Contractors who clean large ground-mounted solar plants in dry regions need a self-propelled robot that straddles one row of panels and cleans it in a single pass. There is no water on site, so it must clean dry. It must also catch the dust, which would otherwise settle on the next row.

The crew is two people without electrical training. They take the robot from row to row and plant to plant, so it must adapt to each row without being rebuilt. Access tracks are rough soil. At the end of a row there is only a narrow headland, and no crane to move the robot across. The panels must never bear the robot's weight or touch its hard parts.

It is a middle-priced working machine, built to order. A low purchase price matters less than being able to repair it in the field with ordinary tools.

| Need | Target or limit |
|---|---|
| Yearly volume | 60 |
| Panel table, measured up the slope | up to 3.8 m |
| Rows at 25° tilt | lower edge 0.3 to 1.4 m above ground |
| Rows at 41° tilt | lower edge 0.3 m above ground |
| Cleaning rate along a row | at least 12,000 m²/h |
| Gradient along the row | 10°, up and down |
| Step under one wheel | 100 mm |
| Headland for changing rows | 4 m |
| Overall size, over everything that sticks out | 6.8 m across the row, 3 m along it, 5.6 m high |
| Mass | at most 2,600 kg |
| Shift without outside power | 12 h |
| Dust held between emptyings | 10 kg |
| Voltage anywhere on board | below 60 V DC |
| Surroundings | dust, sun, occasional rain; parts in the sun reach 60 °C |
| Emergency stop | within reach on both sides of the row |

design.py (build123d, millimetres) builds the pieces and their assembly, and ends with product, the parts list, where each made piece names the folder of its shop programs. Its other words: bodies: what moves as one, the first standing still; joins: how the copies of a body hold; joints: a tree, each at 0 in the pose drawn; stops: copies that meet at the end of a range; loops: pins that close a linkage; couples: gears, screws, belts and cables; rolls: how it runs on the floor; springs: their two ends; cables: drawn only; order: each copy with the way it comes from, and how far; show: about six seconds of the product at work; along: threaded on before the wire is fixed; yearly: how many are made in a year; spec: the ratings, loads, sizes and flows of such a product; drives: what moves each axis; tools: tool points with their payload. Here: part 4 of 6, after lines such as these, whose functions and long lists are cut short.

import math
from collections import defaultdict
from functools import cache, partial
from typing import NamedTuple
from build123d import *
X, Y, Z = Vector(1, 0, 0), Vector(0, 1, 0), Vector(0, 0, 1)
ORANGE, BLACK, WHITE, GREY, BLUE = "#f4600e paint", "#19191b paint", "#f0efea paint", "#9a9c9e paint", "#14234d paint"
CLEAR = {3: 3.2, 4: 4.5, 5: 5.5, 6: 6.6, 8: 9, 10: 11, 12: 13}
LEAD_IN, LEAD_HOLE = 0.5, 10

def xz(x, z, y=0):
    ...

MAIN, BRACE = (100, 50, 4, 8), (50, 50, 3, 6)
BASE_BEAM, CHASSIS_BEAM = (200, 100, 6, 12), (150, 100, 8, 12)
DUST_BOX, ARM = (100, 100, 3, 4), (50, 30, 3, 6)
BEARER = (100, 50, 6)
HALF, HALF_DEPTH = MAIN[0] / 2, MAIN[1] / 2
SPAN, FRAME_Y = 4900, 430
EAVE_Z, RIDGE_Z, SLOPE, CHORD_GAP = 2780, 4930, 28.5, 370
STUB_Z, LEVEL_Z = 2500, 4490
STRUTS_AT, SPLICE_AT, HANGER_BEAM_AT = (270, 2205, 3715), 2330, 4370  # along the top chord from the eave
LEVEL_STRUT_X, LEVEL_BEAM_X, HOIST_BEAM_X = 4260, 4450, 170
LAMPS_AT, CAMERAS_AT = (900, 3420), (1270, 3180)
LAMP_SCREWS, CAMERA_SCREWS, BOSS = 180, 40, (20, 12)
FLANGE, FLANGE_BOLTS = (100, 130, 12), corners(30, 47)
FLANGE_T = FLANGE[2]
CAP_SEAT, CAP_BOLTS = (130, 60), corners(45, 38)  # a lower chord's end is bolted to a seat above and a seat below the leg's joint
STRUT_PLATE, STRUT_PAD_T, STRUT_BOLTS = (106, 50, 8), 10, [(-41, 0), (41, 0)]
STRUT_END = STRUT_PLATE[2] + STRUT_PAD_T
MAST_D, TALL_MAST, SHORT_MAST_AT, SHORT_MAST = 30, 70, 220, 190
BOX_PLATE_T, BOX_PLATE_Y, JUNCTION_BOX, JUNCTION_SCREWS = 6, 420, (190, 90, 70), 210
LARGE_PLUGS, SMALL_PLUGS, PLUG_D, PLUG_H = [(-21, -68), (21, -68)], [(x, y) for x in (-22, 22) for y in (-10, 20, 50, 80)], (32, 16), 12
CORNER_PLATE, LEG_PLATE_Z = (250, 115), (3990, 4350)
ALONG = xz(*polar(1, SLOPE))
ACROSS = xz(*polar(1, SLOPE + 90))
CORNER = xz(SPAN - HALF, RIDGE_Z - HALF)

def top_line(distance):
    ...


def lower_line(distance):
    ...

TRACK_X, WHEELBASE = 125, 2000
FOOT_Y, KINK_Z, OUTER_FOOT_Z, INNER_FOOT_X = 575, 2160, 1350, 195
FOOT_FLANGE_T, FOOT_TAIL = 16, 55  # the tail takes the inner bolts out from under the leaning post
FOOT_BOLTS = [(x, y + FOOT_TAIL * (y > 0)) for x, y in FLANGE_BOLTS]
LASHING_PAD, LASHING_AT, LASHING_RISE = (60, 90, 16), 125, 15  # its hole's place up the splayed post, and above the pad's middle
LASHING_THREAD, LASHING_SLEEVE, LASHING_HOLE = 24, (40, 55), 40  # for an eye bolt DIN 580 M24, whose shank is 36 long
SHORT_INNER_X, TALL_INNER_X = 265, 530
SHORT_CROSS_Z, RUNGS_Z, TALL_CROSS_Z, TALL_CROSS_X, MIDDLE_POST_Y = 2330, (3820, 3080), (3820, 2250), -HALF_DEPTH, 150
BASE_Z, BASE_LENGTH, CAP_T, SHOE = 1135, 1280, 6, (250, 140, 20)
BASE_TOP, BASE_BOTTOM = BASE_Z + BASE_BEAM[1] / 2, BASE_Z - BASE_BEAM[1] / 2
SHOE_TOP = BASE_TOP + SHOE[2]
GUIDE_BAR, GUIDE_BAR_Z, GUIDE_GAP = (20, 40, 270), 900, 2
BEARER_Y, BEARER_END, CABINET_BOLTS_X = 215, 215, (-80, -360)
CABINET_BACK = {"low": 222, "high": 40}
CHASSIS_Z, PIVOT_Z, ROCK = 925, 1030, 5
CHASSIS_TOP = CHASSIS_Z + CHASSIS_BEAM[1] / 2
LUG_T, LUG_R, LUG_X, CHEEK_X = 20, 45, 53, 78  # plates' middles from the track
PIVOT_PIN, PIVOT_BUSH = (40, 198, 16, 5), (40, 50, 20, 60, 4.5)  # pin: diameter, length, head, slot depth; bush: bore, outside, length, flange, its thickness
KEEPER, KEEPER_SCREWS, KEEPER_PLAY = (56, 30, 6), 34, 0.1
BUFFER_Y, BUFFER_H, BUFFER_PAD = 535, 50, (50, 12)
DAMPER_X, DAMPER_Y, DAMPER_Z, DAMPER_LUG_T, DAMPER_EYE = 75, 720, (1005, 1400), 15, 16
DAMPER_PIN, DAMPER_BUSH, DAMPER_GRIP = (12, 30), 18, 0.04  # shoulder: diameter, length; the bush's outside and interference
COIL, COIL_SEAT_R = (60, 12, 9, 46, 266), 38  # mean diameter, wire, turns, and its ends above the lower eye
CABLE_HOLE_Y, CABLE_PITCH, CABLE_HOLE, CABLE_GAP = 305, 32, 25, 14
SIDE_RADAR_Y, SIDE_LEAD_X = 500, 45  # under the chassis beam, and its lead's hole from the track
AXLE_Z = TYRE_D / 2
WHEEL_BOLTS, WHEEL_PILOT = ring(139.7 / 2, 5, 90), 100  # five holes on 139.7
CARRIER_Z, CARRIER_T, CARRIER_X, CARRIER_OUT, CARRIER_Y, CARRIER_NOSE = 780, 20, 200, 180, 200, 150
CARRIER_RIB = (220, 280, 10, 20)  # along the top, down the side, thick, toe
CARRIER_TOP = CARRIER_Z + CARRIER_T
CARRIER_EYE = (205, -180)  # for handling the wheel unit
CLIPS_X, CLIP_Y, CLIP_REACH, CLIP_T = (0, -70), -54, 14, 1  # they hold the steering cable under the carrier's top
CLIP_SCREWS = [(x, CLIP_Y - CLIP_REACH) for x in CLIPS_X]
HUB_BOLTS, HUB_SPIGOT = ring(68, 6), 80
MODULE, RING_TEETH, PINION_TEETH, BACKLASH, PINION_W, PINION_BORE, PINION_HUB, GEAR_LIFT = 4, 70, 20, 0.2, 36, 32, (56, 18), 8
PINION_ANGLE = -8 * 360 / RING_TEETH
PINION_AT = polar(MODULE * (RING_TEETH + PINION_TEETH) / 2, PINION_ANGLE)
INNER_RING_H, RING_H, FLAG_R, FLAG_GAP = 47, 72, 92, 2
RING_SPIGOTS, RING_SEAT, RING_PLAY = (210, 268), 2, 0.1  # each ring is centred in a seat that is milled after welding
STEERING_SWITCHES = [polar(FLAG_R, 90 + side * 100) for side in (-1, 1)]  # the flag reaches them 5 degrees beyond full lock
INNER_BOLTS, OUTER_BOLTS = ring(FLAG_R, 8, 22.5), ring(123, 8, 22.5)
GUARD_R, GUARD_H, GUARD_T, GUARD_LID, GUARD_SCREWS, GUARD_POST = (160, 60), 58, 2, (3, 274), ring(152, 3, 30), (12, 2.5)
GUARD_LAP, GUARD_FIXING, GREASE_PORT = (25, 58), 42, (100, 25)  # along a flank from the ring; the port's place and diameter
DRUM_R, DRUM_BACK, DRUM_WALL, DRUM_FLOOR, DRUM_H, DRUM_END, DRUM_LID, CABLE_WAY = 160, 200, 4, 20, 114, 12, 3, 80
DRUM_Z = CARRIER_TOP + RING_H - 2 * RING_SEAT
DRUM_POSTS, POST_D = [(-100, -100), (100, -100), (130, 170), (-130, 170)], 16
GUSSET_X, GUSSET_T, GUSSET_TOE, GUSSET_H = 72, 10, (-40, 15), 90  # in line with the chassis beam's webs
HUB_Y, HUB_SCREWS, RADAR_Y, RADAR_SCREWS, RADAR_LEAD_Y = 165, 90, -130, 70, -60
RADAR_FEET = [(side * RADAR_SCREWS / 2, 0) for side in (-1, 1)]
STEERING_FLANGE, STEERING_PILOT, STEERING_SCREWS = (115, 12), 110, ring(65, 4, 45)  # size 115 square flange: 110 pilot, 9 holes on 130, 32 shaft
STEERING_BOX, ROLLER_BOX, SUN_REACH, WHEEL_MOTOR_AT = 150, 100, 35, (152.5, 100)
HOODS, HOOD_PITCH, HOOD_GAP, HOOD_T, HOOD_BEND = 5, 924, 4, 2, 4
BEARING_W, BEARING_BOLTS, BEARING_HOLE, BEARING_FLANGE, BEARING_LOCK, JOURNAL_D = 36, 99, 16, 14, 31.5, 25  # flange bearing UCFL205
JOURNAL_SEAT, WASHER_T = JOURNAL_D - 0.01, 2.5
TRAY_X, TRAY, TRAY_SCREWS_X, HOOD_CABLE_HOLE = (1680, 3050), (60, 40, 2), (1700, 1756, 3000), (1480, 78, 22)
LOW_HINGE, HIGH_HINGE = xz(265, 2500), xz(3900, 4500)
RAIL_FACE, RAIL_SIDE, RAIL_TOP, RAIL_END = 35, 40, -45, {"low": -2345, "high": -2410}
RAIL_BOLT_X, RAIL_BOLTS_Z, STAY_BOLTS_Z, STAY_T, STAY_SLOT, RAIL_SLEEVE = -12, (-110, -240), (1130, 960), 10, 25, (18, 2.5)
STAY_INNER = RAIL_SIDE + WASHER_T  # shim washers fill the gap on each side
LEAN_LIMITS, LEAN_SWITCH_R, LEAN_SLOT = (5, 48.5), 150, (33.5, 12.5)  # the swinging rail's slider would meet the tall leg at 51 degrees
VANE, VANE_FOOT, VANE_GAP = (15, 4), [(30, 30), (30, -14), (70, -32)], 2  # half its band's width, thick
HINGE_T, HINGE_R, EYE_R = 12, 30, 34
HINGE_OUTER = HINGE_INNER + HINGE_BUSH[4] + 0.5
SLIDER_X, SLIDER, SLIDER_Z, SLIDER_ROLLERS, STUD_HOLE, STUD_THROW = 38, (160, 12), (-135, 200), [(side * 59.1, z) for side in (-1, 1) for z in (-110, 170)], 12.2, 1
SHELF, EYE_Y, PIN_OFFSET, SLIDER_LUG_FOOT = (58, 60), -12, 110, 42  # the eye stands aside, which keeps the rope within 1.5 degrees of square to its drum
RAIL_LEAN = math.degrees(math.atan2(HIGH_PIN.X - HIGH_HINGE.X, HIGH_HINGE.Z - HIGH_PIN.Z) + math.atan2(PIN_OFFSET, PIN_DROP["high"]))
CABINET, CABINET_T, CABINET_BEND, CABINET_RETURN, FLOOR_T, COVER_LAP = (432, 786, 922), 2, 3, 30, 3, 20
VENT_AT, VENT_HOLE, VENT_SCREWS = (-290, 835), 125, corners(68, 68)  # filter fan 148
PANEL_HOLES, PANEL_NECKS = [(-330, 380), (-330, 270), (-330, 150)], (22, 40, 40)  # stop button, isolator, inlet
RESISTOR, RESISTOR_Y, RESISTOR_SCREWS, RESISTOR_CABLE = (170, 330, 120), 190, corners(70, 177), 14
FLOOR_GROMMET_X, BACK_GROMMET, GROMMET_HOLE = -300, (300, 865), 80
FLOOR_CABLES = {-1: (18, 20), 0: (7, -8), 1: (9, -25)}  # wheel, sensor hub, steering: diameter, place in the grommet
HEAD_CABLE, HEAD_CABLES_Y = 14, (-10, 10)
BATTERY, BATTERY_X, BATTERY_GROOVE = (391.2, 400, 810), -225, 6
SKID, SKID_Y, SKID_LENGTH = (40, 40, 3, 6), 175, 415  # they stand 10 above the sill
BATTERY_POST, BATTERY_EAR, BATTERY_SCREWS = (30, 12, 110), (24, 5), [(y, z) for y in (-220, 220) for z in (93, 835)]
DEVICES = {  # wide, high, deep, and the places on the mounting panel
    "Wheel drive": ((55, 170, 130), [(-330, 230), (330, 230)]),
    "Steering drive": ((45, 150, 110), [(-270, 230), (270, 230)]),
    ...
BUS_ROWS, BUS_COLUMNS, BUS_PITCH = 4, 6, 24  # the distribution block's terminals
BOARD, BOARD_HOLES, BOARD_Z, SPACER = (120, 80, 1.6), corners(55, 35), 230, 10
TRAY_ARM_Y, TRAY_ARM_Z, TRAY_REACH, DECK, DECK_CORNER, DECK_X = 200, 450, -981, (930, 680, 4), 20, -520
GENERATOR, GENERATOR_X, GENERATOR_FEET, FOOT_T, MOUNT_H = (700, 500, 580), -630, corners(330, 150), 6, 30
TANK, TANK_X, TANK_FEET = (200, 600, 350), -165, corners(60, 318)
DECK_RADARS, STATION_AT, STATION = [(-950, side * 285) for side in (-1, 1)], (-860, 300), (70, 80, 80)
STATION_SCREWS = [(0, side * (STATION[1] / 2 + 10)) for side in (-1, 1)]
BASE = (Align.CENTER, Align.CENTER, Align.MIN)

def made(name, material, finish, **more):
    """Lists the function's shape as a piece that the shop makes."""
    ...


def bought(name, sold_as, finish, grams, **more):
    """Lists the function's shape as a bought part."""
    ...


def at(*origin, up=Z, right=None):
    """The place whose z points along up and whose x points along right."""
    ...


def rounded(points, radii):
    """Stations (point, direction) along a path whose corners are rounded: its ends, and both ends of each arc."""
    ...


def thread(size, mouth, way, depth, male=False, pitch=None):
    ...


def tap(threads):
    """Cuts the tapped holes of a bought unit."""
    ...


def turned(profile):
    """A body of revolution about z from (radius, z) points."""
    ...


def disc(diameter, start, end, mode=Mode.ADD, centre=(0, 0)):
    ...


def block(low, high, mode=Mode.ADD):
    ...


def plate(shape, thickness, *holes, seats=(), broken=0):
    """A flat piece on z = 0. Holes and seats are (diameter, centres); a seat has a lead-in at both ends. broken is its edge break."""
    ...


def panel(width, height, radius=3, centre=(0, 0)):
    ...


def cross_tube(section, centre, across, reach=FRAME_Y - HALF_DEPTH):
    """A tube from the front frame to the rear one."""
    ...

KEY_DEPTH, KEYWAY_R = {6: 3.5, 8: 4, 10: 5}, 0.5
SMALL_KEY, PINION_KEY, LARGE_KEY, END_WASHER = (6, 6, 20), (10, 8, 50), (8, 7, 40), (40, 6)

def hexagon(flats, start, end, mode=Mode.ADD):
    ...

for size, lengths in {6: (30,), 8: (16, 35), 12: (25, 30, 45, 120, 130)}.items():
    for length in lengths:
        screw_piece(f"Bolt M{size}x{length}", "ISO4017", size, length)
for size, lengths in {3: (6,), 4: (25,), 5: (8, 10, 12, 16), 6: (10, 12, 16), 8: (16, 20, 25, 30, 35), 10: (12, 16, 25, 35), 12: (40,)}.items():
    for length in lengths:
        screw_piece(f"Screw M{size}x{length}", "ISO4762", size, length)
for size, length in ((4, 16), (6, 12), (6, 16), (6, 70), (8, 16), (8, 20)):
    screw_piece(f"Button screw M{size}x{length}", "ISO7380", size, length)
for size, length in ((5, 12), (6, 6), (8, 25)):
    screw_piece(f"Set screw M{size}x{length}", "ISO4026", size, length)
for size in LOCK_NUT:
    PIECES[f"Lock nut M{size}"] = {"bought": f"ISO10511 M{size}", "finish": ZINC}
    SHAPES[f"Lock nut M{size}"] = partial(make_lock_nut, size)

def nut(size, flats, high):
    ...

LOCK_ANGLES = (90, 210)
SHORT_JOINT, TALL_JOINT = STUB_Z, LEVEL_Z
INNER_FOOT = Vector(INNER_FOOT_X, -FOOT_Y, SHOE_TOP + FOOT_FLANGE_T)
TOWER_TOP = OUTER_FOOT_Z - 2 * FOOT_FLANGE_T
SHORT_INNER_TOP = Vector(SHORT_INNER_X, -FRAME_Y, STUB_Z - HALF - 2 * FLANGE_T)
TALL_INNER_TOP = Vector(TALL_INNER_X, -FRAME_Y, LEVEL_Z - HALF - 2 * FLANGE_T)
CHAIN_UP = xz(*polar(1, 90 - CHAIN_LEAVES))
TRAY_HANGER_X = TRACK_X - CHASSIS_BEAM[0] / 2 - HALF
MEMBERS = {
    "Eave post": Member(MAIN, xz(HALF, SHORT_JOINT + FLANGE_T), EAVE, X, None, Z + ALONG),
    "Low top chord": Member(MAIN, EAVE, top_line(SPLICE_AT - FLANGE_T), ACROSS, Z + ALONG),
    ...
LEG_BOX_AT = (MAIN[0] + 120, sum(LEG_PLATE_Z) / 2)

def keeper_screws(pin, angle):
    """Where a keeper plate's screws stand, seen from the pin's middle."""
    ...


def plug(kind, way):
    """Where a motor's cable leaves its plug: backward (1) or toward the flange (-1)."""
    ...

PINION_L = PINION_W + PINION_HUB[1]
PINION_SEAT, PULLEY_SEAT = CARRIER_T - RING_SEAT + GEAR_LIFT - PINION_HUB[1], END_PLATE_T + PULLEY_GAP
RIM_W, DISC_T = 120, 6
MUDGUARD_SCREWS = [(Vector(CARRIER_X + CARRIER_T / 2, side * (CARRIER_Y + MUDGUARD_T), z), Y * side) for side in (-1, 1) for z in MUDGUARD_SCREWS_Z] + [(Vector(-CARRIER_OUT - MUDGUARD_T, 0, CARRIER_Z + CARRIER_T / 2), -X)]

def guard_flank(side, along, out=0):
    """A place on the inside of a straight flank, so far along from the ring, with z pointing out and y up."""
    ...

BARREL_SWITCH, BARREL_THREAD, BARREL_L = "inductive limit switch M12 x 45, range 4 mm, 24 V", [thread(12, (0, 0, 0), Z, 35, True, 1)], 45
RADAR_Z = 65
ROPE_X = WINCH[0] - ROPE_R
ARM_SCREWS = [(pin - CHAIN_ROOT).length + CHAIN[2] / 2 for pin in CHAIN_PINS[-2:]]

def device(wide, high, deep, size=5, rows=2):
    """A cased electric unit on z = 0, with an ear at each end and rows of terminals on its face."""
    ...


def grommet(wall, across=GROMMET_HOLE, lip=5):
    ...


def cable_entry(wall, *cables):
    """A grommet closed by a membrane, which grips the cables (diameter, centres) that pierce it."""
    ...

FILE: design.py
@bought("Head grommet", "membrane grommet 80 for 2 mm sheet, pierced for two cables", "black rubber", 32, material="rubber")
def make_head_grommet():
    return cable_entry(CABINET_T, (HEAD_CABLE, [(y, 0) for y in HEAD_CABLES_Y]))


@bought("Blind grommet", "membrane grommet 80 for 2 mm sheet", "black rubber", 33, material="rubber")
def make_blind_grommet():
    return cable_entry(CABINET_T)


@bought("Carrier grommet", "cable grommet 80 for 18 mm plate", "black rubber", 45, material="rubber")
def make_carrier_grommet():
    return grommet(CARRIER_T - RING_SEAT, CABLE_WAY)


@bought("Beam grommet", "cable grommet 25 for 8 mm plate", "black rubber", 3, material="rubber")
def make_beam_grommet():
    return grommet(CHASSIS_BEAM[2], CABLE_HOLE, 2)


@bought("Lid grommet", "cable grommet 10 for 3 mm sheet", "black rubber", 1, material="rubber")
def make_lid_grommet():
    return grommet(DRUM_LID, LEAD_HOLE, 1.5)


@bought("Lead grommet", "cable grommet 10 for 8 mm plate", "black rubber", 1, material="rubber")
def make_lead_grommet():
    return grommet(CHASSIS_BEAM[2], LEAD_HOLE, 1.5)


@bought("Hood grommet", "cable grommet 22 for 2 mm sheet", "black rubber", 3, material="rubber")
def make_hood_grommet():
    return grommet(HOOD_T, HOOD_CABLE_HOLE[2], 3)


@bought("Horn grommet", "cable grommet 10 for 2 mm sheet", "black rubber", 1, material="rubber")
def make_horn_grommet():
    return grommet(HOOD_T, LEAD_HOLE, 1.5)


def vent(depth):
    """A louvred cover on z = 0, with its filter or fan behind the wall."""
    with BuildPart() as part:
        add(plate(panel(150, 150, 6), 8, (CLEAR[4], VENT_SCREWS)))
        block((0.5 - VENT_HOLE / 2, 0.5 - VENT_HOLE / 2, -depth), (VENT_HOLE / 2 - 0.5, VENT_HOLE / 2 - 0.5, 0))
        with Locations((0, 0, -depth)), GridLocations(1, 14.5, 1, 8):
            Box(116, 6, depth + 8, align=BASE, mode=Mode.SUBTRACT)
    return part.part


@bought("Filter fan", "filter fan 24 V 6 W, 150 square", "#f0efea plastic", 520, material="ABS")
def make_filter_fan():
    return vent(45)


@bought("Outlet filter", "outlet filter, 150 square", "#f0efea plastic", 180, material="ABS")
def make_outlet_filter():
    return vent(16)


PANEL_THREAD, WIDE_THREAD = ([thread(neck, (0, 0, 0), -Z, 16, True, 1.5)] for neck in PANEL_NECKS[:2])
PANEL_DEPTH = 40
MUSHROOM = [(15, 0), (15, 6), (11, 6), (11, 12), (20, 12), (20, 17), (12, 21), (0, 21)]


def panel_part(neck, *knob):
    return turned([(0, -PANEL_DEPTH), (neck / 2 - 2, -PANEL_DEPTH), (neck / 2 - 2, -16), (neck / 2, -16), (neck / 2, 0), *knob])


@bought("Stop button", "emergency stop button 22 mm, two contacts, 24 V", "#c0281e plastic", 70, material="PA6", threads=PANEL_THREAD)
def make_stop_button():
    return panel_part(PANEL_NECKS[0], *MUSHROOM)


@bought("Stop station", "emergency stop button in a sealed box 70 x 80, two contacts, 24 V", "#e3c21b plastic", 260, material="PA6")
def make_stop_station():
    with BuildPart() as part:
        add(device(*STATION, rows=0))
        with Locations((0, 0, STATION[2])):
            add(turned([(0, 0), *MUSHROOM]))
    return part.part


@bought("Isolator", "lockable battery isolator 60 V 200 A, neck M40", "#c0281e plastic", 260, material="PA6", threads=WIDE_THREAD)
def make_isolator():
    with BuildPart() as part:
        add(panel_part(PANEL_NECKS[1], (28, 0), (28, 6), (0, 6)))
        block((-5, -22, 6), (5, 22, 20))
    return part.part


@bought("Power inlet", "two-pole shrouded panel inlet 60 V 125 A with pilot contacts, for charger or generator, neck M40", "black plastic", 240, material="PA6", threads=WIDE_THREAD)
def make_power_inlet():
    return panel_part(PANEL_NECKS[2], (28, 0), (28, 4), (23, 4), (23, 20), (0, 20))


@bought("Inlet cap", "push-on dust cap 46 for the inlet", "black rubber", 15, material="rubber")
def make_inlet_cap():
    """Its bore is 3% under the inlet's shroud."""
    return turned([(22.3, 5), (26, 5), (26, 23), (0, 23), (0, 20), (22.3, 20)])


@bought("Radio aerial", "sealed puck aerial for remote control and 4G, neck M22", "black plastic", 150, material="ABS", threads=PANEL_THREAD)
def make_radio_aerial():
    return panel_part(PANEL_NECKS[0], (40, 0), (40, 12), (30, 24), (0, 28))


@bought("Roof plug", "sealed blanking plug M22 x 1.5", "#f0efea plastic", 6, material="PA6", threads=PANEL_THREAD)
def make_roof_plug():
    return turned([(0, -16), (PANEL_NECKS[0] / 2, -16), (PANEL_NECKS[0] / 2, 0), (15, 0), (15, 3), (0, 3)])


@bought("Roof gland", "sealed cable gland M22 x 1.5 for 14 mm cable", "nickel", 45, material="brass", threads=PANEL_THREAD)
def make_roof_gland():
    with BuildPart() as part:
        add(turned([(0, -16), (PANEL_NECKS[0] / 2, -16), (PANEL_NECKS[0] / 2, 4), (12, 4), (12, 18), (9, 22), (0, 22)]))
        hexagon(27, 0, 4)
        disc(RESISTOR_CABLE, -16, 22, Mode.SUBTRACT)
    return part.part


@bought("Inlet nut", "ring nut M40 x 1.5", "black plastic", 12, material="PA6", threads=[thread(40, (0, 0, 0), Z, 7, False, 1.5)])
def make_inlet_nut():
    return nut(40, 50, 7)


@bought("Ring nut", "ring nut M22 x 1.5", "black plastic", 6, material="PA6", threads=[thread(22, (0, 0, 0), Z, 6, False, 1.5)])
def make_ring_nut():
    return nut(22, 28, 6)


BATTERY_Z = FLOOR_T + SKID[1] - BATTERY_GROOVE
BATTERY_POSTS = [(-120, 120), (-120, -120)]


@bought("Battery", "slide-in LiFePO4 battery 51.2 V 300 Ah with its protection board, thermistors, handles and front ears", "#2d3238 paint", 120000, material="steel")
def make_battery():
    (long, wide, high), front = BATTERY, -BATTERY[0] / 2
    with BuildPart() as part:
        block((front, -wide / 2, 0), (-front, wide / 2, high))
        for y, z in BATTERY_SCREWS[2:]:
            with Locations(at(front, 0, z - BATTERY_Z, up=X)):
                add(plate(panel(2 * y + BATTERY_POST[0], BATTERY_EAR[0]), BATTERY_EAR[1], (CLEAR[8], [(-y, 0), (y, 0)])))
        for y in (-SKID_Y, SKID_Y):
            block((front, y - SKID[0] / 2 - 1, 0), (-front, y + SKID[0] / 2 + 1, BATTERY_GROOVE), Mode.SUBTRACT)
        for y in (-120, 120):  # sunk handles
            block((front, y - 35, 200), (front + 35, y + 35, 340), Mode.SUBTRACT)
            block((front, y - 8, 200), (front + 10, y + 8, 340))
        for post in BATTERY_POSTS:
            disc(30, high, high + 8, centre=post)
    return part.part


@bought("Wheel drive", "servo drive 48 V, 40 A rated, 120 A peak, CAN, brake output", "#2a2c30 paint", 1300, material="aluminium")
def make_wheel_drive():
    return device(*DEVICES["Wheel drive"][0])


@bought("Steering drive", "servo drive 48 V, 12 A rated, 36 A peak, CAN, brake output", "#2a2c30 paint", 700, material="aluminium")
def make_steering_drive():
    return device(*DEVICES["Steering drive"][0])


@bought("Hoist drive", "servo drive 48 V, 20 A rated, 60 A peak, CAN, brake output", "#2a2c30 paint", 800, material="aluminium")
def make_hoist_drive():
    return device(*DEVICES["Hoist drive"][0])


@bought("Brake chopper", "brake chopper for a 48 V bus, 60 A, set to 57.5 V, with fault contact", "#2a2c30 paint", 800, material="aluminium")
def make_brake_chopper():
    return device(*DEVICES["Brake chopper"][0])


@bought("Brake resistor", "sealed brake resistor 1 ohm 1.5 kW, 3.3 kW for 10 s, with thermal switch, in a louvred guard", GREY, 5500, material="steel")
def make_brake_resistor():
    wide, long, high = RESISTOR
    with BuildPart() as part:
        add(plate(panel(wide, 2 * RESISTOR_SCREWS[2][1] + 24), 3, (CLEAR[6], RESISTOR_SCREWS)))
        add(plate(panel(wide, long), high))
        with Locations((0, 0, high)), GridLocations(wide, 20, 2, 14):
            Box(100, 8, 2 * high - 40, mode=Mode.SUBTRACT)
    return part.part


@bought("Distribution block", "fused distribution block 48 V 200 A with separate live, switched, 24 V and signal terminals", "#9a9c9e plastic", 1500, material="PA6")
def make_distribution_block():
    return device(*DEVICES["Distribution block"][0], rows=BUS_ROWS)


@bought("Contactor", "DC contactor 48 V 200 A, coil 24 V, with precharge", "black plastic", 600, material="PA6")
def make_contactor():
    return device(*DEVICES["Contactor"][0])


@bought("Main fuse", "fuse 160 A 80 V in its holder", "black plastic", 200, material="PA6")
def make_main_fuse():
    return device(*DEVICES["Main fuse"][0])


@bought("Charge diode", "ideal-diode module 80 V 150 A", "aluminium", 350, material="aluminium")
def make_charge_diode():
    """It keeps the inlet's contacts dead, and the battery from feeding a standing generator."""
    return device(*DEVICES["Charge diode"][0])


@bought("Head fuses", "two fuses 40 A 80 V in a holder with return and CAN terminals", "black plastic", 220, material="PA6")
def make_head_fuses():
    return device(*DEVICES["Head fuses"][0])


@bought("Controller", "PLC 24 V 12 W with two CAN ports, inclinometer and image computer", "#4c5560 plastic", 1100, material="ABS")
def make_controller():
    return device(*DEVICES["Controller"][0])


@bought("Converter", "DC converter 48 V to 24 V 15 A", "aluminium", 900, material="aluminium")
def make_converter():
    return device(*DEVICES["Converter"][0])


@bought("Safety relay", "two-channel safety relay 24 V with instant and 0.8 s delayed contacts", "#e3c21b plastic", 200, material="PA6")
def make_safety_relay():
    return device(*DEVICES["Safety relay"][0])


@bought("Radio", "remote control receiver with a safe stop output and 4G router 24 V 5 W", "#2a2c30 paint", 450, material="aluminium")
def make_radio():
    return device(*DEVICES["Radio"][0])


@made("Lamp board", "FR4", "green")
def make_lamp_board():
    return plate(panel(*BOARD[:2]), BOARD[2], (CLEAR[3], BOARD_HOLES))


@bought("Spacer", "hexagon spacer M3 x 10, stud and socket", "brass", 2, material="brass", threads=[thread(3, (0, 0, 0), -Z, 5, True), thread(3, (0, 0, SPACER), -Z, 7)])
def make_spacer():
    with BuildPart() as part:
        hexagon(5.5, 0, SPACER)
        disc(3, -5, 0)
        disc(3, SPACER - 7, SPACER, Mode.SUBTRACT)
    return part.part


@bought("Junction box", "junction box 190 x 90 x 70 with two M23 and eight M12 sealed plugs, IP66", GREY, 900, material="aluminium")
def make_junction_box():
    long, wide, deep = JUNCTION_BOX
    with BuildPart() as part:
        add(device(wide, long, deep, 6, rows=0))
        for diameter, centres in zip(PLUG_D, (LARGE_PLUGS, SMALL_PLUGS)):
            for centre in centres:
                disc(diameter, deep, deep + PLUG_H, centre=centre)
    return part.part


@bought("Lamp", "LED work lamp 24 V 18 W", "#b9bbb8 paint", 600, material="aluminium")
def make_lamp():
    with BuildPart() as part:
        add(plate(panel(LAMP_SCREWS + 20, 30), 4, (CLEAR[6], [(side * LAMP_SCREWS / 2, 0) for side in (-1, 1)])))
        add(plate(panel(LAMP_SCREWS - 24, 80, 8), 50))
        with Locations((0, 0, 46)), GridLocations(1, 22, 1, 3):
            Box(LAMP_SCREWS - 44, 17, 4, align=BASE, mode=Mode.SUBTRACT)
    return part.part


CAMERA_THREADS = [thread(5, (side * CAMERA_SCREWS / 2, 0, 0), -Y, 10) for side in (-1, 1)]


@bought("Camera", "visible and infrared inspection camera 24 V 6 W", "#2a2c30 paint", 450, material="aluminium", threads=CAMERA_THREADS)
def make_camera():
    with BuildPart() as part:
        block((-38, -60, -30), (38, 0, 30))
        for x in (-18, 18):
            disc(28, 30, 42, centre=(x, -30))
        tap(CAMERA_THREADS)
    return part.part


@bought("Aerial", "satellite survey aerial 150 with its receiver inside, 24 V and CAN, on its M16 adapter stud", "white plastic", 400, material="ASA", threads=[thread(16, (0, 0, 0), -Z, 18, True)])
def make_aerial():
    return turned([(0, -18), (8, -18), (8, 0), (20, 0), (30, 10), (75, 14), (75, 22), (62, 33), (35, 42), (0, 45)])


# ---------------------------------------------------------------- putting it together

PLACES, BODIES = defaultdict(list), defaultdict(list, gantry=[])
JOINS, JOINTS, COUPLES, LOOPS, STOPS, SPRINGS, DRIVES, CABLES, WHEELS = ([] for _ in range(9))


def listed(vector):
    return [round(v, 4) for v in vector]


def axis_of(place):
    return Plane(place).z_dir


class Bench:
    """A unit that is built aside in its own coordinates. It notes each copy's place, body, joins and way in."""

    def __init__(self, name, origin=Location(), body="gantry"):
        self.name, self.origin, self.body, self.steps = name, origin, body, []

    def aside(self, name, place=Location(), body=None):
        return Bench(f"{self.name} {name}", self.origin * place, body or self.body)

    def point(self, *xyz):
        return (self.origin * Pos(*xyz)).position

    def way(self, direction):
        return self.point(*direction) - self.point(0, 0, 0)

    def copy(self, piece, place, body=None):
        PLACES[piece].append(self.origin * place)
        BODIES[body or self.body].append(name := f"{piece}-{len(PLACES[piece])}")
        return name

    def step(self, names, way=None, travel=100, **more):
        self.steps.append({"put": list(names), **({} if way is None else {"from": listed(self.way(way).normalized()), "travel": travel}), **more})

    def put(self, piece, *places, way=None, travel=100, body=None, **joins):
        """Copies that go in together; weld=[...] or press=[...] names what each is joined to."""
        names = [self.copy(piece, place, body) for place in places]
        JOINS.extend([name, other, kind] for name in names for kind, others in joins.items() for other in others)
        self.step(names, way, travel)
        return names[0] if len(names) == 1 else names

    def tube(self, piece, way=None, travel=150, shift=Vector(), **joins):
        return self.put(piece, Pos(shift) * MEMBERS[piece].place, way=way, travel=travel, **joins)

    def screw(self, piece, face, centres=((0, 0),), lift=0, body=None):
        """Fasteners that stand on a face, lift above it, and come in along its z."""
        size = piece.rpartition("x")[2]
        length = int(size) if size.isdigit() else 20
        return self.put(piece, *[face * Pos(x, y, lift) for x, y in centres], way=axis_of(face), travel=length + 15, body=body)

    def fit(self, *units, way=None, travel=100, weld=(), **more):
        self.steps += [{"group": unit.name, "steps": unit.steps} for unit in units]
        JOINS.extend([a, b, "weld"] for a, b in weld)
        self.step([f"@{unit.name}" for unit in units], way, travel, **more)

    def joint(self, name, kind, on, moves, place, axis, **more):
        JOINTS.append({"name": name, "type": kind, "on": on, "moves": moves, "at": listed(self.point(*place)), "axis": listed(self.way(axis)), **more})

    def on(self, *points, body=None):
        """Points of a cable's way."""
        return [(body or self.body, self.point(*p)) for p in points]

    def lead(self, place, length, body=None):
        """A cable's end at a plug, and its first straight."""
        return self.on(place.position, (place * Pos(0, 0, length)).position, body=body)


def cable(diameter, *legs, finish="black rubber", radii=None):
    route = [point for leg in legs for point in leg]
    bodies = [route[0][0], *(body for body, point in route[1:-1] for end in range(2)), route[-1][0]]
    stations = rounded([point for body, point in route], [(radii or {}).get(k, 3.15 * diameter) for k in range(1, len(route))])
    apart = [True] + [(b[0] - a[0]).length > 1 for a, b in zip(stations, stations[1:])]
    CABLES.append({"d": diameter, "finish": finish, "through": [[body, listed(point), listed(way)] for body, (point, way), kept in zip(bodies, stations, apart) if kept]})


def gearmotor(bench, kind, output, driven, box, motor_place, output_place, ratio, way, travel):
    """A bought gearmotor whose output is the body and joint named driven. Gives its stator, rotor and output."""
    spinning = f"{driven} rotor"
    names = [bench.copy(f"{kind} motor", motor_place), bench.copy(f"{kind} rotor", motor_place, spinning), bench.copy(output, output_place, driven), bench.copy(f"{kind} gearbox", box)]
    bench.step(names, way, travel)
    bench.joint(spinning, "hinge", bench.body, spinning, motor_place.position, axis_of(motor_place))
    COUPLES.append({"follows": spinning, "drive": driven, "ratio": ratio, "between": names[1:3], "unit": True})
    return names[:3]


def flange_bearing(bench, place, turning, fixed=None, way=None):
    bench.step([bench.copy("Bearing housing", place, fixed), bench.copy("Bearing ring", place, turning)], way or axis_of(place), 100)


def lock_bearing(bench, place, turning):
    """The two set screws that hold a bearing's inner ring on its journal."""
    for angle in LOCK_ANGLES:
        bench.screw("Set screw M6x6", place * Rot(0, 0, angle) * at(0, 0, BEARING_LOCK, up=X), lift=JOURNAL_SEAT / 2 + 6, body=turning)


def fit_pin(bench, piece, sizes, place, body=None):
    """A pin with its keeper plate, which slides into the pin's slot and is screwed to the lug."""
    name = bench.put(piece, place, way=axis_of(place), travel=sizes[1], body=body)
    bench.put("Keeper", place * Pos(sizes[0] / 2 - sizes[3] + KEEPER[1] / 2, 0, 0), way=Plane(place).x_dir, travel=8, body=body)
    bench.screw("Screw M8x16", place, keeper_screws(sizes, 0), KEEPER[2], body)
    return name


def behind_face(bench, piece, face, centres, depth, body=None):
    """Nuts or washers that come on from the far side, so deep under a face."""
    bench.screw(piece, face * Pos(0, 0, -depth) * Rot(180, 0, 0), [(x, -y) for x, y in centres], body=body)


def through_bolts(bench, piece, face, centres, grip, body=None):
    bench.screw(piece, face, centres, body=body)
    behind_face(bench, f"Lock nut {piece.split()[-1].partition('x')[0]}", face, centres, grip, body)


def fit_key(bench, piece, size, shaft, diameter, z, body=None):
    bench.put(piece, shaft * Pos(diameter / 2 - KEY_DEPTH[size[0]], 0, z), way=Plane(shaft).x_dir, travel=8, body=body)


def wheel_unit(chassis, name, end):
    """A steered and driven wheel. Gives the bench and the last legs of its two motor cables."""
    steer, wheel, pinion, carrier = f"{name} steering", f"{name} wheel", f"{name} pinion", f"{name} carrier"
    unit = Bench(f"{name} wheel unit", chassis.origin * Pos(TRACK_X, end * WHEELBASE / 2, 0), carrier)
    top = unit.put("Carrier top", at(0, 0, CARRIER_Z))
    side = unit.put("Carrier side", at(CARRIER_X, 0, AXLE_Z, up=X), way=-Z, weld=[top])
    unit.put("Carrier rib", *[at(CARRIER_X, y, CARRIER_Z, up=-Y) for y in (CARRIER_RIB[2] - CARRIER_Y, CARRIER_Y)], way=-X - Z, weld=[top, side])
    deck, seat = at(0, 0, CARRIER_TOP), at(0, 0, CARRIER_TOP - RING_SEAT)
    unit.joint(steer, "hinge", chassis.body, carrier, deck.position, Z, range=[-90, 90])
    box = at(*PINION_AT, CARRIER_Z)
    shaft = box * Rot(0, 0, PINION_ANGLE + 180 + 180 / PINION_TEETH)
    steering_motor = box * at(0, 0, -STEERING_BOX, up=-Z, right=Y)
    unit.joint(pinion, "hinge", carrier, pinion, (*PINION_AT, CARRIER_TOP), Z)
    by = gearmotor(unit, "Steering", "Steering output", pinion, box, steering_motor, shaft, -160, -Z, 90)
    unit.screw("Screw M8x25", box * Rot(180, 0, 0), STEERING_SCREWS, STEERING_FLANGE[1])
    unit.screw("Carrier grommet", at(0, 0, CARRIER_Z))
    inner = seat * Rot(0, 0, 90 + 90 * end)
    rings = [unit.copy("Inner ring", inner), unit.copy("Toothed ring", seat, chassis.body)]
    unit.step(rings, Z, 80)
    unit.screw("Screw M10x35", at(0, 0, CARRIER_Z, up=-Z), INNER_BOLTS)
    clips = [at(x, y, CARRIER_Z, up=-Z, right=-X) for x, y in CLIP_SCREWS]
    for piece, lift in (("Cable clip", 0), ("Screw M6x12", 2 * CLIP_T)):
        unit.put(piece, *[clip * Pos(0, 0, lift) for clip in clips], way=-Z, travel=30)
    unit.screw("Screw M10x12", inner, [(0, FLAG_R)], INNER_RING_H)  # its head is the limit switches' flag
    fit_key(unit, "Pinion key", PINION_KEY, shaft, PINION_BORE, PINION_SEAT + (PINION_L - 1) / 2, pinion)
    gear = unit.put("Pinion", shaft * Pos(0, 0, PINION_SEAT), way=Z, travel=90, body=pinion)
    unit.screw("End washer", shaft, lift=PINION_SEAT + PINION_L, body=pinion)
    unit.screw("Button screw M8x20", shaft, lift=PINION_SEAT + PINION_L + END_WASHER[1], body=pinion)
    COUPLES.append({"follows": pinion, "drive": steer, "ratio": RING_TEETH / PINION_TEETH, "between": [gear, rings[1]]})
    DRIVES.append({"joint": steer, "by": by[:2], "rated": 560, "peak": 700, "speed": 28, "brake": True})
    guard = unit.aside("gear guard", deck)
    lid = guard.put("Guard lid", at(0, 0, GUARD_H))
    guard.put("Guard post", *[at(x, y, 0) for x, y in GUARD_SCREWS], way=-Z, weld=[lid])
    band = guard.put("Guard band", at(), way=-Z, weld=[lid])
    guard.put("Guard boss", *[guard_flank(hand, GUARD_FIXING, -BOSS[1]) for hand in (-1, 1)], way=-Z, weld=[band])
    unit.fit(guard, way=Z, travel=80)
    unit.screw("Button screw M6x70", deck, GUARD_SCREWS, GUARD_H + GUARD_LID[0])
    cover = unit.aside("pinion cover", deck)
    cover.put("Pinion cover", at())
    cover.screw("Port plug", guard_flank(-1, GREASE_PORT[0], GUARD_T))
    unit.fit(cover, way=Vector(*PINION_AT), travel=200)
    for hand in (-1, 1):
        unit.screw("Button screw M6x12", deck * guard_flank(hand, GUARD_FIXING, 2 * GUARD_T))
    unit.screw("Eye bolt", deck, [CARRIER_EYE])

    axle = at(0, 0, AXLE_Z, up=X)
    wheel_motor = at(WHEEL_MOTOR_AT[0], 0, AXLE_Z + WHEEL_MOTOR_AT[1], right=Y)
    unit.joint(wheel, "hinge", carrier, wheel, axle.position, X * unit.way(X).X)
    by = gearmotor(unit, "Wheel", "Wheel hub", wheel, at(0, 0, AXLE_Z), wheel_motor, axle, 100, -X, 380)
    DRIVES.append({"joint": wheel, "by": by[:2], "rated": 440, "peak": 1100, "speed": 192, "brake": True})
    unit.screw("Screw M12x40", axle, HUB_BOLTS, CARRIER_X + CARRIER_T)
    unit.put("Mudguard", at(), way=-X, travel=400)
    for out in (-Y, Y, -X):
        unit.put("Button screw M6x12", *[at(*mouth, up=out) for mouth, way in MUDGUARD_SCREWS if way == out], way=out, travel=25)
    tyre = unit.copy("Tyre", axle, wheel)
    unit.step([tyre, unit.copy("Rim", axle, wheel)], -X, 280)
    unit.screw("Bolt M12x25", axle * Rot(0, 180, 0), WHEEL_BOLTS, DISC_T, wheel)
    WHEELS.append([wheel, tyre])

    # The steering cable rises between the motors and is clipped under the carrier's top; its short free loop can't hang within 50 mm of the tyre.
    # Both cables spread 90 degrees of steering over their loops and their free run through ring and chassis beam
    wheel_loop = unit.on((-CABLE_GAP, 0, 705), (-135, -5, 705), (-125, 130, 705)) + unit.lead(wheel_motor * plug("Wheel", 1), 75)[::-1]
    clipped, bend = CARRIER_Z - CLIP_T - FLOOR_CABLES[1][0] / 2, CLIPS_X[1] - 42
    steering_loop = unit.on((CABLE_GAP, -12, 712), (bend, -40, 712), (bend, CLIP_Y, clipped), (PINION_AT[0], CLIP_Y, clipped), (PINION_AT[0], CLIP_Y, 610))
    steering_loop += unit.lead(steering_motor * plug("Steering", -1), 30)[::-1]
    return unit, (wheel_loop, steering_loop)


def steering_drum(chassis, name, end):
    drum = chassis.aside(f"{name} drum", Pos(TRACK_X, end * WHEELBASE / 2, DRUM_Z) * Rot(0, 0, 90 + 90 * end))
    floor = drum.put("Drum floor", at())
    drum.put("Drum post", *[at(x, y, DRUM_FLOOR) for x, y in DRUM_POSTS], way=Z, weld=[floor])
    back = drum.put("Drum back", at(0, DRUM_BACK + DRUM_END, DRUM_H / 2, up=-Y), way=Y, weld=[floor])
    drum.put("Drum gusset", *[at(side * GUSSET_X - GUSSET_T / 2, 0, DRUM_FLOOR, up=X) for side in (-1, 1)], way=Z, weld=[floor, back])
    drum.put("Drum wall", at(), way=-Y, travel=400, weld=[floor, back])
    return drum, back

def close_drum(chassis, drum):
    """Bolts the slewing ring to the drum's floor, then fits the switches, the sensor hub, the lid and the radar."""
    floor = chassis.origin.inverse() * drum.origin
    chassis.screw("Screw M10x35", floor, OUTER_BOLTS, DRUM_FLOOR)
    switch_z = INNER_RING_H + 10 + FLAG_GAP - RING_H + RING_SEAT
    chassis.put("Steering switch", *[floor * Pos(x, y, switch_z) for x, y in STEERING_SWITCHES], way=Z, travel=140)
    chassis.screw("Switch nut", floor, STEERING_SWITCHES, DRUM_FLOOR)
    chassis.put("Sensor hub", floor * Pos(0, HUB_Y, DRUM_FLOOR), way=Z, travel=120)
    chassis.screw("Screw M4x25", floor, [(side * HUB_SCREWS / 2, HUB_Y) for side in (-1, 1)], DRUM_FLOOR + 16)
    lid = DRUM_H + DRUM_LID
    cover = chassis.aside(f"lid of the {drum.name}", floor)
    cover.put("Drum lid", at(0, 0, DRUM_H))
    cover.screw("Lid grommet", at(0, RADAR_LEAD_Y, DRUM_H))
    cover.put("Radar", at(0, RADAR_Y, lid), way=Z, travel=30)
    through_bolts(cover, "Screw M5x16", at(0, RADAR_Y, lid + 3), RADAR_FEET, DRUM_LID + 3)
    chassis.fit(cover, way=Z, travel=30)
    chassis.screw("Button screw M6x12", floor, DRUM_POSTS, lid)
    hub, high = DRUM_FLOOR + 16, DRUM_H - 25
    for port, (x, y) in zip((36, -36), STEERING_SWITCHES):
        cable(4, drum.on((port, HUB_Y, hub), (port, HUB_Y, high), (x, y, high), (x, y, switch_z + BARREL_L)))
    cable(5, drum.on((28, HUB_Y, hub), (28, HUB_Y, high), (0, RADAR_LEAD_Y, high), (0, RADAR_LEAD_Y, lid + RADAR_Z), (0, RADAR_Y + 14, lid + RADAR_Z)))


def side_radar(chassis, drum, side, end):
    """A radar that looks across the row, for sideways travel: under the chassis beam, or under the outer edge of the generator's deck. It takes the hub's fourth port."""
    y, x, under = end * SIDE_RADAR_Y, TRACK_X + SIDE_LEAD_X, CHASSIS_Z - CHASSIS_BEAM[1] / 2
    chassis.put("Lead grommet", at(x, y, under), way=-Z, travel=20)
    seat = at(*((TRACK_X, y, under) if side == "low" else (*DECK_RADARS[end > 0], TRAY_ARM_Z + HALF)), up=-Z, right=Y)
    chassis.put("Radar", seat, way=-Z, travel=30)
    if side == "low":
        chassis.screw("Screw M5x10", seat, RADAR_FEET, 3)
        last = chassis.on((x, y, under - RADAR_Z))
    else:
        through_bolts(chassis, "Screw M5x16", seat * Pos(0, 0, 3), RADAR_FEET, 3 + DECK[2])
        beside, z = end * (TRAY_ARM_Y + HALF_DEPTH + 3), seat.position.Z - RADAR_Z
        last = chassis.on((x, y, under - 20), (TRAY_HANGER_X, beside, under - 20), (TRAY_HANGER_X, beside, z), (seat.position.X + 150, beside, z), (seat.position.X + 70, seat.position.Y, z))
    hub, low = DRUM_FLOOR + 16, under + 22
    inside = drum.on((-28, HUB_Y, hub), (-28, HUB_Y, hub + 22), (-28, DRUM_BACK + 40, hub + 22)) + chassis.on((TRACK_X + end * 28, end * (SIDE_RADAR_Y + 180), low), (x, end * (SIDE_RADAR_Y + 70), low), (x, y, low))
    cable(5, inside, last, chassis.on((seat * Pos(0, 14, RADAR_Z)).position))


def generator_tray(chassis, beam):
    arms = []
    for y in (-TRAY_ARM_Y, TRAY_ARM_Y):
        hanger = chassis.tube("Tray hanger", -X, shift=Y * y, weld=[beam])
        arms.append(chassis.tube("Tray arm", -X, shift=Y * y, weld=[hanger]))
        chassis.put("Tube cap", at(TRAY_HANGER_X, y, CHASSIS_TOP), way=Z, weld=[hanger])
        chassis.put("Tube cap", at(TRAY_REACH, y, TRAY_ARM_Z, up=-X, right=Z), way=-X, weld=arms[-1:])
    chassis.put("Deck", at(DECK_X, 0, TRAY_ARM_Z + HALF), way=Z, weld=arms)


DECK_TOP = TRAY_ARM_Z + HALF + DECK[2]
GENERATOR_SEAT, TANK_SEAT = at(GENERATOR_X, 0, DECK_TOP + MOUNT_H), at(TANK_X, 0, DECK_TOP)


def fit_tank(chassis):
    chassis.screw("Generator mount", GENERATOR_SEAT, GENERATOR_FEET, -MOUNT_H)
    behind_face(chassis, "Lock nut M10", GENERATOR_SEAT, GENERATOR_FEET, MOUNT_H + DECK[2])
    chassis.put("Fuel tank", TANK_SEAT, way=Z, travel=640)
    through_bolts(chassis, "Screw M8x20", TANK_SEAT * Pos(0, 0, 4), TANK_FEET, 4 + DECK[2])


def fit_generator(gantry, origin):
    """It would tip the lone leg, so it goes on after the truss. Gives the first leg of its cable."""
    tray = Bench("tray", origin, "high bogie")
    tray.put("Generator", GENERATOR_SEAT, way=-X, travel=750)
    tray.screw("Screw M10x16", GENERATOR_SEAT, GENERATOR_FEET, FOOT_T)
    station = at(*STATION_AT, DECK_TOP, right=Y)
    tray.screw("Stop station", station)
    through_bolts(tray, "Screw M5x16", station * Pos(0, 0, 3), STATION_SCREWS, 3 + DECK[2])
    gantry.steps += tray.steps
    cable(8, tray.lead(TANK_SEAT * at(0, 100, TANK[2]), 60), tray.lead(GENERATOR_SEAT * at(GENERATOR[0] / 2 - 40, 100, 380, up=X), 50)[::-1])  # fuel hose
    socket = GENERATOR_SEAT * at(120, GENERATOR[1] / 2 - 12, 360, up=Y)
    cable(6, tray.lead(station * at(0, -STATION[1] / 2, STATION[2] / 2, up=-Y), socket.position.X - STATION_AT[0] - STATION[1] / 2), tray.lead(socket, STATION_AT[1] - socket.position.Y)[::-1])
    return tray.lead(GENERATOR_SEAT * at(180, GENERATOR[1] / 2 - 12, 420, up=Y), 250)


def post_foot(x, end, z):
    """The place of a post's foot, with its tail toward the leg's middle."""
    return at(x, end * FOOT_Y, z, right=X * -end)


def press_damper_bushes(bench, lugs, z):
    for end, lug in zip((-1, 1), lugs):
        bench.put("Damper bush", at(DAMPER_X, end * DAMPER_Y, z, up=-X), way=-X, travel=20, press=[lug])


def base_frame(leg, side):
    base = leg.aside("base")
    beam, brackets = base.tube("Base beam"), []
    base.put("Cheek", *[at(TRACK_X + x - LUG_T / 2, 0, PIVOT_Z, up=X) for x in (-CHEEK_X, CHEEK_X)], way=-Z, weld=[beam])
    for end in (-1, 1):
        cap = base.put("Base cap", at(TRACK_X, end * BASE_LENGTH / 2, BASE_Z, up=Y * end), way=Y * end, weld=[beam])
        base.put("Guide bar", at(TRACK_X + CHASSIS_BEAM[0] / 2 + GUIDE_GAP + GUIDE_BAR[0] / 2, end * (BASE_LENGTH / 2 + CAP_T + GUIDE_BAR[1] / 2), GUIDE_BAR_Z), way=Y * end, weld=[cap])
        shoe = base.put("Shoe", at(0, end * FOOT_Y, BASE_TOP if end < 0 else SHOE_TOP, up=Z * -end), way=Z, weld=[beam])
        tower = base.tube("Tower", Z, shift=Y * end * FOOT_Y, weld=[shoe])
        base.put("Tower flange", post_foot(HALF, end, TOWER_TOP), way=Z, weld=[tower])
        brackets.append(base.put("Damper bracket", at(DAMPER_X + end * DAMPER_LUG_T / 2, end * DAMPER_Y, DAMPER_Z[1], up=X * -end, right=Y * -end), way=Y * end, weld=[tower, shoe]))
        base.put({"low": "Short bearer", "high": "Long bearer"}[side], at(BEARER_END, end * BEARER_Y - BEARER[1] / 2, BASE_TOP + BEARER[0] / 2, up=Y, right=-X), way=Z, weld=[beam])
    if side == "low":
        base.put("Rail stay", *[at(TRACK_X + BASE_BEAM[0] / 2, y, BASE_Z, up=-Y) for y in (-STAY_INNER, STAY_INNER + STAY_T)], way=X, weld=[beam])
    pads = [at(TRACK_X, end * BUFFER_Y, BASE_BOTTOM, up=-Z) for end in (-1, 1)]
    base.put("Buffer pad", *pads, way=-Z, weld=[beam])
    buffers = base.put("Bump stop", *[pad * Pos(0, 0, BUFFER_PAD[1]) for pad in pads], way=-Z, travel=30)
    press_damper_bushes(base, brackets, DAMPER_Z[1])
    return base, buffers


def damper(leg, name, end, bogie):
    place = at(DAMPER_X, end * DAMPER_Y, DAMPER_Z[0])
    case, rod = f"{name} damper", f"{name} damper rod"
    names = [leg.copy("Damper body", place, case), leg.copy("Damper rod", place, rod), leg.copy("Damper spring", place, case)]
    leg.step(names, Y * end, 60)
    for z, body in zip(DAMPER_Z, (rod, case)):
        fork = at(DAMPER_X - DAMPER_PIN[1] / 2, end * DAMPER_Y, z, up=-X)
        leg.put("Damper pin", fork, way=-X, travel=60, body=body)
        behind_face(leg, "Lock nut M10", fork, [(0, 0)], DAMPER_PIN[1], body)
    top, bottom = ((DAMPER_X, end * DAMPER_Y, z) for z in DAMPER_Z[::-1])
    leg.joint(case, "hinge", "gantry", case, top, X)
    leg.joint(rod, "slide", case, rod, bottom, Z, range=[-80, 80])
    LOOPS.append({"between": [rod, bogie], "at": listed(leg.point(*bottom)), "axis": [1, 0, 0]})
    SPRINGS.append({"copy": names[2], "from": [rod, listed(leg.point(*(place.position + Z * COIL[3])))], "to": [case, listed(leg.point(*(place.position + Z * COIL[4])))]})


def post(bench, piece, end, **more):
    return bench.put(piece, MEMBERS[piece].place if end < 0 else MEMBERS[piece].mirrored, **more)


def post_flanges(bench, end, foot, top, foot_post, top_post):
    bench.put("Foot flange", post_foot(foot.X, end, foot.Z - FOOT_FLANGE_T), way=-Z, weld=[foot_post])
    return bench.put("Tapped flange", at(top.X, end * FRAME_Y, top.Z), way=Z, weld=[top_post])


def lashing_pad(bench, end, splayed):
    foot = Vector(HALF, end * FOOT_Y, OUTER_FOOT_Z)
    up = (Vector(HALF, end * FRAME_Y, KINK_Z) - foot).normalized()
    out = up.cross(X) * end
    face = at(*foot + up * LASHING_AT + out * HALF_DEPTH, up=out, right=up.cross(out))
    bench.put("Lashing sleeve", face * Pos(0, 0, -LASHING_SLEEVE[1]), way=out, weld=[splayed])
    bench.put("Lashing pad", face, way=out, weld=[splayed])


def cap_seat(x, y, z, inward, way):
    """The place of a chord cap's seat on the inner face of the post at x, above (Z) or below (-Z) the joint at z."""
    return at(x + inward.X * HALF, y, z, up=inward, right=way.cross(inward))


def leg_frames(leg, side):
    """The leg's posts, bolted on the base: front and rear frame, and the tubes between them."""
    outer = {"low": "Short outer post", "high": "Tall outer post"}[side]
    welded, frames, posts = leg.aside("posts"), [], []
    for end in (-1, 1):
        frame = leg.aside(f"frame {len(frames) + 1}")
        posts.append(post(frame, outer, end))
        splayed = post(frame, "Splayed post", end, way=-Z, weld=posts[-1:])
        flange = post_flanges(frame, end, MEMBERS["Splayed post"].a, MEMBERS[outer].b, splayed, posts[-1])
        frame.put("Cap seat", cap_seat(HALF, end * FRAME_Y, MEMBERS[outer].b.Z + FLANGE_T, X, -Z), way=X, travel=20, weld=[posts[-1], flange])
        lashing_pad(frame, end, splayed)
        if side == "high":
            rungs = [frame.tube(piece, Y * end, shift=Y * (end + 1) * FRAME_Y, weld=posts[-1:]) for piece in ("Upper rung", "Lower rung")]
            inner = post(frame, "Tall inner post", end, way=X, weld=rungs)
            foot = post(frame, "Tall inner foot", end, way=X, weld=[inner])
            post_flanges(frame, end, INNER_FOOT, TALL_INNER_TOP, foot, inner)
            if end > 0:
                frame.put("Leg plate", at(LEG_BOX_AT[0], BOX_PLATE_Y, LEG_BOX_AT[1], up=-Y), way=-Y, weld=[inner, posts[-1]])
        frames.append(frame)
    welded.fit(frames[0])
    if side == "low":
        crosses = [welded.put("Cross beam", cross_tube(MAIN, xz(HALF, SHORT_CROSS_Z), Z).place, way=Y, weld=posts[:1])]
    else:
        crosses = [welded.tube(piece, -X, weld=posts[:1]) for piece in ("Leg beam", "Leg brace")]
        welded.tube("Middle post", -X, weld=crosses)
        for cap, cross, z in zip(("Beam cap", "Brace cap"), crosses, TALL_CROSS_Z):
            for end in (-1, 1):
                welded.put(cap, at(TALL_CROSS_X, end * (FRAME_Y + HALF_DEPTH), z, up=Y * end, right=Z), way=Y * end, weld=[cross])
    welded.fit(frames[1], way=Y, weld=[(cross, posts[1]) for cross in crosses])
    leg.fit(welded, way=Z, travel=200)
    for end in (-1, 1):
        if side == "low":
            inner = leg.aside(f"inner post {end}")
            name = post(inner, "Short inner post", end)
            post_flanges(inner, end, INNER_FOOT, SHORT_INNER_TOP, name, name)
            leg.fit(inner, way=X, travel=200)
        for x, z in ((HALF, OUTER_FOOT_Z), (INNER_FOOT_X, INNER_FOOT.Z)):
            leg.screw("Bolt M12x30", post_foot(x, end, z), FOOT_BOLTS)


def standing_leg(side, origin):
    """Chassis, wheel units, base and posts of one side. Gives the bench and the outer legs of its cables."""
    bogie = f"{side} bogie"
    leg = Bench(f"{side} leg", origin)
    chassis, tails = leg.aside("chassis", body=bogie), {}
    leg.joint(bogie, "hinge", "gantry", bogie, (TRACK_X, 0, PIVOT_Z), X, range=[-ROCK, ROCK])
    beam = chassis.tube("Chassis beam")
    lugs = chassis.put("Pivot lug", *[at(TRACK_X + x - LUG_T / 2, 0, PIVOT_Z, up=X) for x in (-LUG_X, LUG_X)], way=Z, weld=[beam])
    damper_lugs = chassis.put("Damper lug", *[at(DAMPER_X - DAMPER_LUG_T / 2, end * DAMPER_Y, DAMPER_Z[0], up=X) for end in (-1, 1)], way=Z, weld=[beam])
    names = {end: f"{side} {'front' if leg.way(Y * end).Y < 0 else 'rear'}" for end in (-1, 1)}
    drums = {}
    for end, name in names.items():
        drums[end], back = steering_drum(chassis, name, end)
        chassis.fit(drums[end], way=Y * end, weld=[(back, beam)])
    if side == "low":
        chassis.put("Step rail", at(), way=-X, weld=[beam])
    else:
        generator_tray(chassis, beam)
    wall = at(TRACK_X - CHASSIS_BEAM[0] / 2, 0, CHASSIS_Z, up=-X)
    chassis.screw("Beam grommet", wall, [(end * CABLE_HOLE_Y + k * CABLE_PITCH, 0) for end in (-1, 1) for k in (-1, 0, 1)], -CHASSIS_BEAM[2])
    for lug, out in zip(lugs, (-1, 1)):
        chassis.put("Pivot bush", at(TRACK_X + out * (LUG_X + LUG_T / 2), 0, PIVOT_Z, up=X * out), way=X * out, travel=30, press=[lug])
    press_damper_bushes(chassis, damper_lugs, DAMPER_Z[0])
    for end, name in names.items():
        unit, (wheel, steering) = wheel_unit(chassis, name, end)
        chassis.fit(unit, way=-Z, travel=60)
        close_drum(chassis, drums[end])
        side_radar(chassis, drums[end], side, end)
        for k, tail in ((-1, wheel), (0, drums[end].on((0, HUB_Y, DRUM_FLOOR + 16))), (1, steering)):
            x, y = TRACK_X + CABLE_GAP * k, end * (CABLE_HOLE_Y - k * CABLE_PITCH)
            last = end * (WHEELBASE / 2 - HUB_Y * (k == 0))
            tails[end, k] = chassis.on((CABINET_BACK[side] + FLOOR_GROMMET_X - 70, y, CHASSIS_Z), (x, y, CHASSIS_Z), (x, last, CHASSIS_Z + 10 * (k == 0))) + tail
    if side == "high":
        fit_tank(chassis)
    leg.fit(chassis)
    base, buffers = base_frame(leg, side)
    leg.fit(base, way=Z, travel=200)
    fit_pin(leg, "Pivot pin", PIVOT_PIN, at(TRACK_X - CHEEK_X - LUG_T / 2, 0, PIVOT_Z, up=-X, right=Z))
    for end, buffer in zip((-1, 1), buffers):
        damper(leg, names[end], end, bogie)
        STOPS.append({"joint": bogie, "at": end * ROCK, "between": [beam, buffer]})
    leg_frames(leg, side)
    return leg, tails


def fit_strut(frame, piece, shift, chords, out):
    """A strut with its end plates, bolted to a pad on each chord."""
    member, unit = MEMBERS[piece], frame.aside(f"strut at {round(shift.length)}")
    ends = [at(*tip + shift, up=other - tip, right=member.across) for tip, other in ((member.a, member.b), (member.b, member.a))]
    strut = unit.tube(piece, shift=shift)
    for end, chord in zip(ends, chords):
        frame.put("Strut pad", end * Pos(0, 0, -STRUT_END), way=out, weld=[chord])
        unit.put("Strut plate", end * Pos(0, 0, -STRUT_PLATE[2]), way=-axis_of(end), weld=[strut])
    frame.fit(unit, way=out)
    for end in ends:
        frame.screw("Bolt M8x16", end, STRUT_BOLTS)


CHORD_ENDS = [(HALF, SHORT_JOINT, X, "stub"), (CORNER.X, TALL_JOINT, -X, "level")]
CROSS_TUBES = [("Cross brace", top_line(STRUTS_AT[0]), ALONG, "low"), ("Cross brace", top_line(STRUTS_AT[1]), ALONG, "low"), ("Cross beam", top_line(HANGER_BEAM_AT), ALONG, "high"),
               ("Cross beam", xz(HOIST_BEAM_X, STUB_Z), Z, "stub"), ("Cross brace", lower_line(STRUTS_AT[2]), ALONG, "lower"),
               ("Cross brace", xz(LEVEL_BEAM_X, LEVEL_Z), X, "level"), ("Cross beam", CORNER - X * MAIN[0], X, "ridge")]


def side_frame(name, end):
    """One plane of the truss, welded flat. Gives the bench, and the pad or chord that each cross tube is welded to."""
    frame, out, part = Bench(name, Pos(0, end * FRAME_Y, 0)), Y * end, {}
    part["lower"] = frame.tube("Lower chord")
    part["stub"], part["level"] = (frame.tube(piece, out, weld=[part["lower"]]) for piece in ("Stub chord", "Level chord"))
    for x, z, inward, chord in CHORD_ENDS:
        frame.put("Chord cap", cap_seat(x, 0, z, inward, Z) * Pos(0, 0, FLANGE_T), way=out, weld=[part[chord]])
    for x, z, chord in ((SHORT_INNER_X, STUB_Z, "stub"), (SPAN - TALL_INNER_X, LEVEL_Z, "level")):
        frame.put("Flange", at(x, 0, z - HALF - FLANGE_T), way=-Z, weld=[part[chord]])
    for piece, chord, key, (x, z, inward, _) in zip(("Eave post", "Corner post"), ("Low top chord", "Ridge chord"), ("low", "ridge"), CHORD_ENDS):
        foot, seat = frame.aside(piece.lower()), cap_seat(x, 0, z, inward, Z)
        part[piece] = foot.tube(piece)
        flange = foot.put("Flange", at(x, 0, z), way=-Z, weld=[part[piece]])
        foot.put("Cap seat", seat, way=inward, travel=20, weld=[part[piece], flange])
        frame.fit(foot, way=-inward)
        behind_face(frame, "Bolt M12x30", seat, CAP_BOLTS[2:], 0)
        part[key] = frame.tube(chord, out, weld=[part[piece]])
    part["high"] = frame.tube("High top chord", out, weld=[part["ridge"]])
    splice = at(*top_line(SPLICE_AT), up=ALONG, right=ACROSS)
    frame.put("Tapped flange", splice * Pos(0, 0, -FLANGE_T), way=ACROSS, travel=120, weld=[part["low"]])
    frame.put("Flange", splice, way=ACROSS, travel=120, weld=[part["high"]])
    frame.screw("Bolt M12x25", splice, FLANGE_BOLTS, FLANGE_T)
    frame.tube("Level strut", out, weld=[part["level"], part["ridge"]])
    for distance, chord in zip(STRUTS_AT, ("low", "low", "high")):
        fit_strut(frame, "Strut", ALONG * distance, (part["lower"], part[chord]), out)
    if end < 0:
        frame.put("Corner plate", at(*CORNER_BOX + Y * FRAME_Y, up=-Y), way=Y, weld=[part["stub"], part["Eave post"]])
        for chord, lamp_at, camera_at in zip(("low", "high"), LAMPS_AT, CAMERAS_AT):
            frame.put("Camera hood", Pos(Y * FRAME_Y) * camera_hood(camera_at), way=-Y, weld=[part[chord]])
            frame.put("Truss boss", *[Pos(Y * FRAME_Y) * lamp_seat(lamp_at + side * LAMP_SCREWS / 2) for side in (-1, 1)], way=-Y, weld=[part[chord]])
        frame.put("Ridge mast", at(*RIDGE_MAST + Y * FRAME_Y), way=Z, weld=[part["ridge"]])
    else:
        frame.put("Eave mast", at(*EAVE_MAST - Y * FRAME_Y), way=Z, weld=[part["low"]])
    return frame, [frame.put("Brace pad", at(*centre - out * HALF_DEPTH, up=-out, right=across), way=-out, weld=[part[chord]]) if piece == "Cross brace" else part[chord]
                   for piece, centre, across, chord in CROSS_TUBES]


FRONT_FACE = -Y * (FRAME_Y + HALF_DEPTH)
CORNER_BOX = xz(MAIN[0] + CORNER_PLATE[0] / 2, STUB_Z + HALF + CORNER_PLATE[1] / 2, BOX_PLATE_T - BOX_PLATE_Y)
LEG_BOX = xz(SPAN - LEG_BOX_AT[0], LEG_BOX_AT[1], BOX_PLATE_T - BOX_PLATE_Y)
BOXES = {"low": at(*CORNER_BOX, up=Y, right=-Z), "high": at(*LEG_BOX, up=Y, right=X)}
RIDGE_MAST, EAVE_MAST = xz(SPAN - MAIN[0], RIDGE_Z, -FRAME_Y), top_line(SHORT_MAST_AT) + ACROSS * HALF + Y * FRAME_Y


def lamp_seat(distance):
    return at(*top_line(distance) + FRONT_FACE, up=-Y, right=ALONG)


def camera_hood(distance):
    return at(*top_line(distance) - ACROSS * 15 + FRONT_FACE, up=-Y, right=ALONG)


def truss():
    whole = Bench("truss")
    (front, near), (rear, far) = side_frame("front frame", -1), side_frame("rear frame", 1)
    whole.fit(front)
    names = [whole.put(piece, cross_tube(MAIN, centre, across, MEMBERS[piece].length / 2).place, way=Y, weld=[seat]) for (piece, centre, across, chord), seat in zip(CROSS_TUBES, near)]
    arm = whole.tube("Chain arm", ALONG, weld=names[:1])
    whole.put("Truss boss", *[MEMBERS["Chain arm"].place * Pos(x, 0, ARM[1] / 2) for x in ARM_SCREWS], way=CHAIN_UP, travel=20, weld=[arm])
    whole.tube("Low diagonal", ACROSS, weld=names[:2])
    whole.tube("High diagonal", ACROSS, weld=names[1:3])
    whole.put("Rail hanger", *[at(*HIGH_HINGE + Y * y, up=-Y) for y in OUTER_LUGS_Y], way=-Z, weld=names[2:3])
    whole.put("Rail lug", *[at(*LOW_HINGE + Y * y, up=-Y) for y in OUTER_LUGS_Y], way=X, weld=names[3:4])
    whole.fit(rear, way=Y, weld=list(zip(names, far)))
    hanger = at(*HIGH_HINGE + Y * LUG_FACE + Z * LEAN_SWITCH_R, up=Y)
    whole.put("Angle switch", LEAN_SWITCH, way=Y, travel=50)
    whole.put("Switch nut", hanger, way=Y, travel=40)
    behind_face(whole, "Switch nut", hanger, [(0, 0)], HINGE_T)
    return whole


OUTER_LUGS_Y = (-HINGE_OUTER, HINGE_OUTER + HINGE_T)
LUG_FACE = HINGE_OUTER + HINGE_T
LEAN_SWITCH = at(*HIGH_HINGE + Y * (RAIL_SIDE + VANE_GAP) + Z * LEAN_SWITCH_R, up=Y)
EYE_SEAT = at(ROPE_X, EYE_Y, SLIDER_Z[1] - SLIDER[1])
RAILS = {"low": Pos(LOW_HINGE), "high": Pos(HIGH_HINGE) * Rot(0, -RAIL_LEAN, 0)}
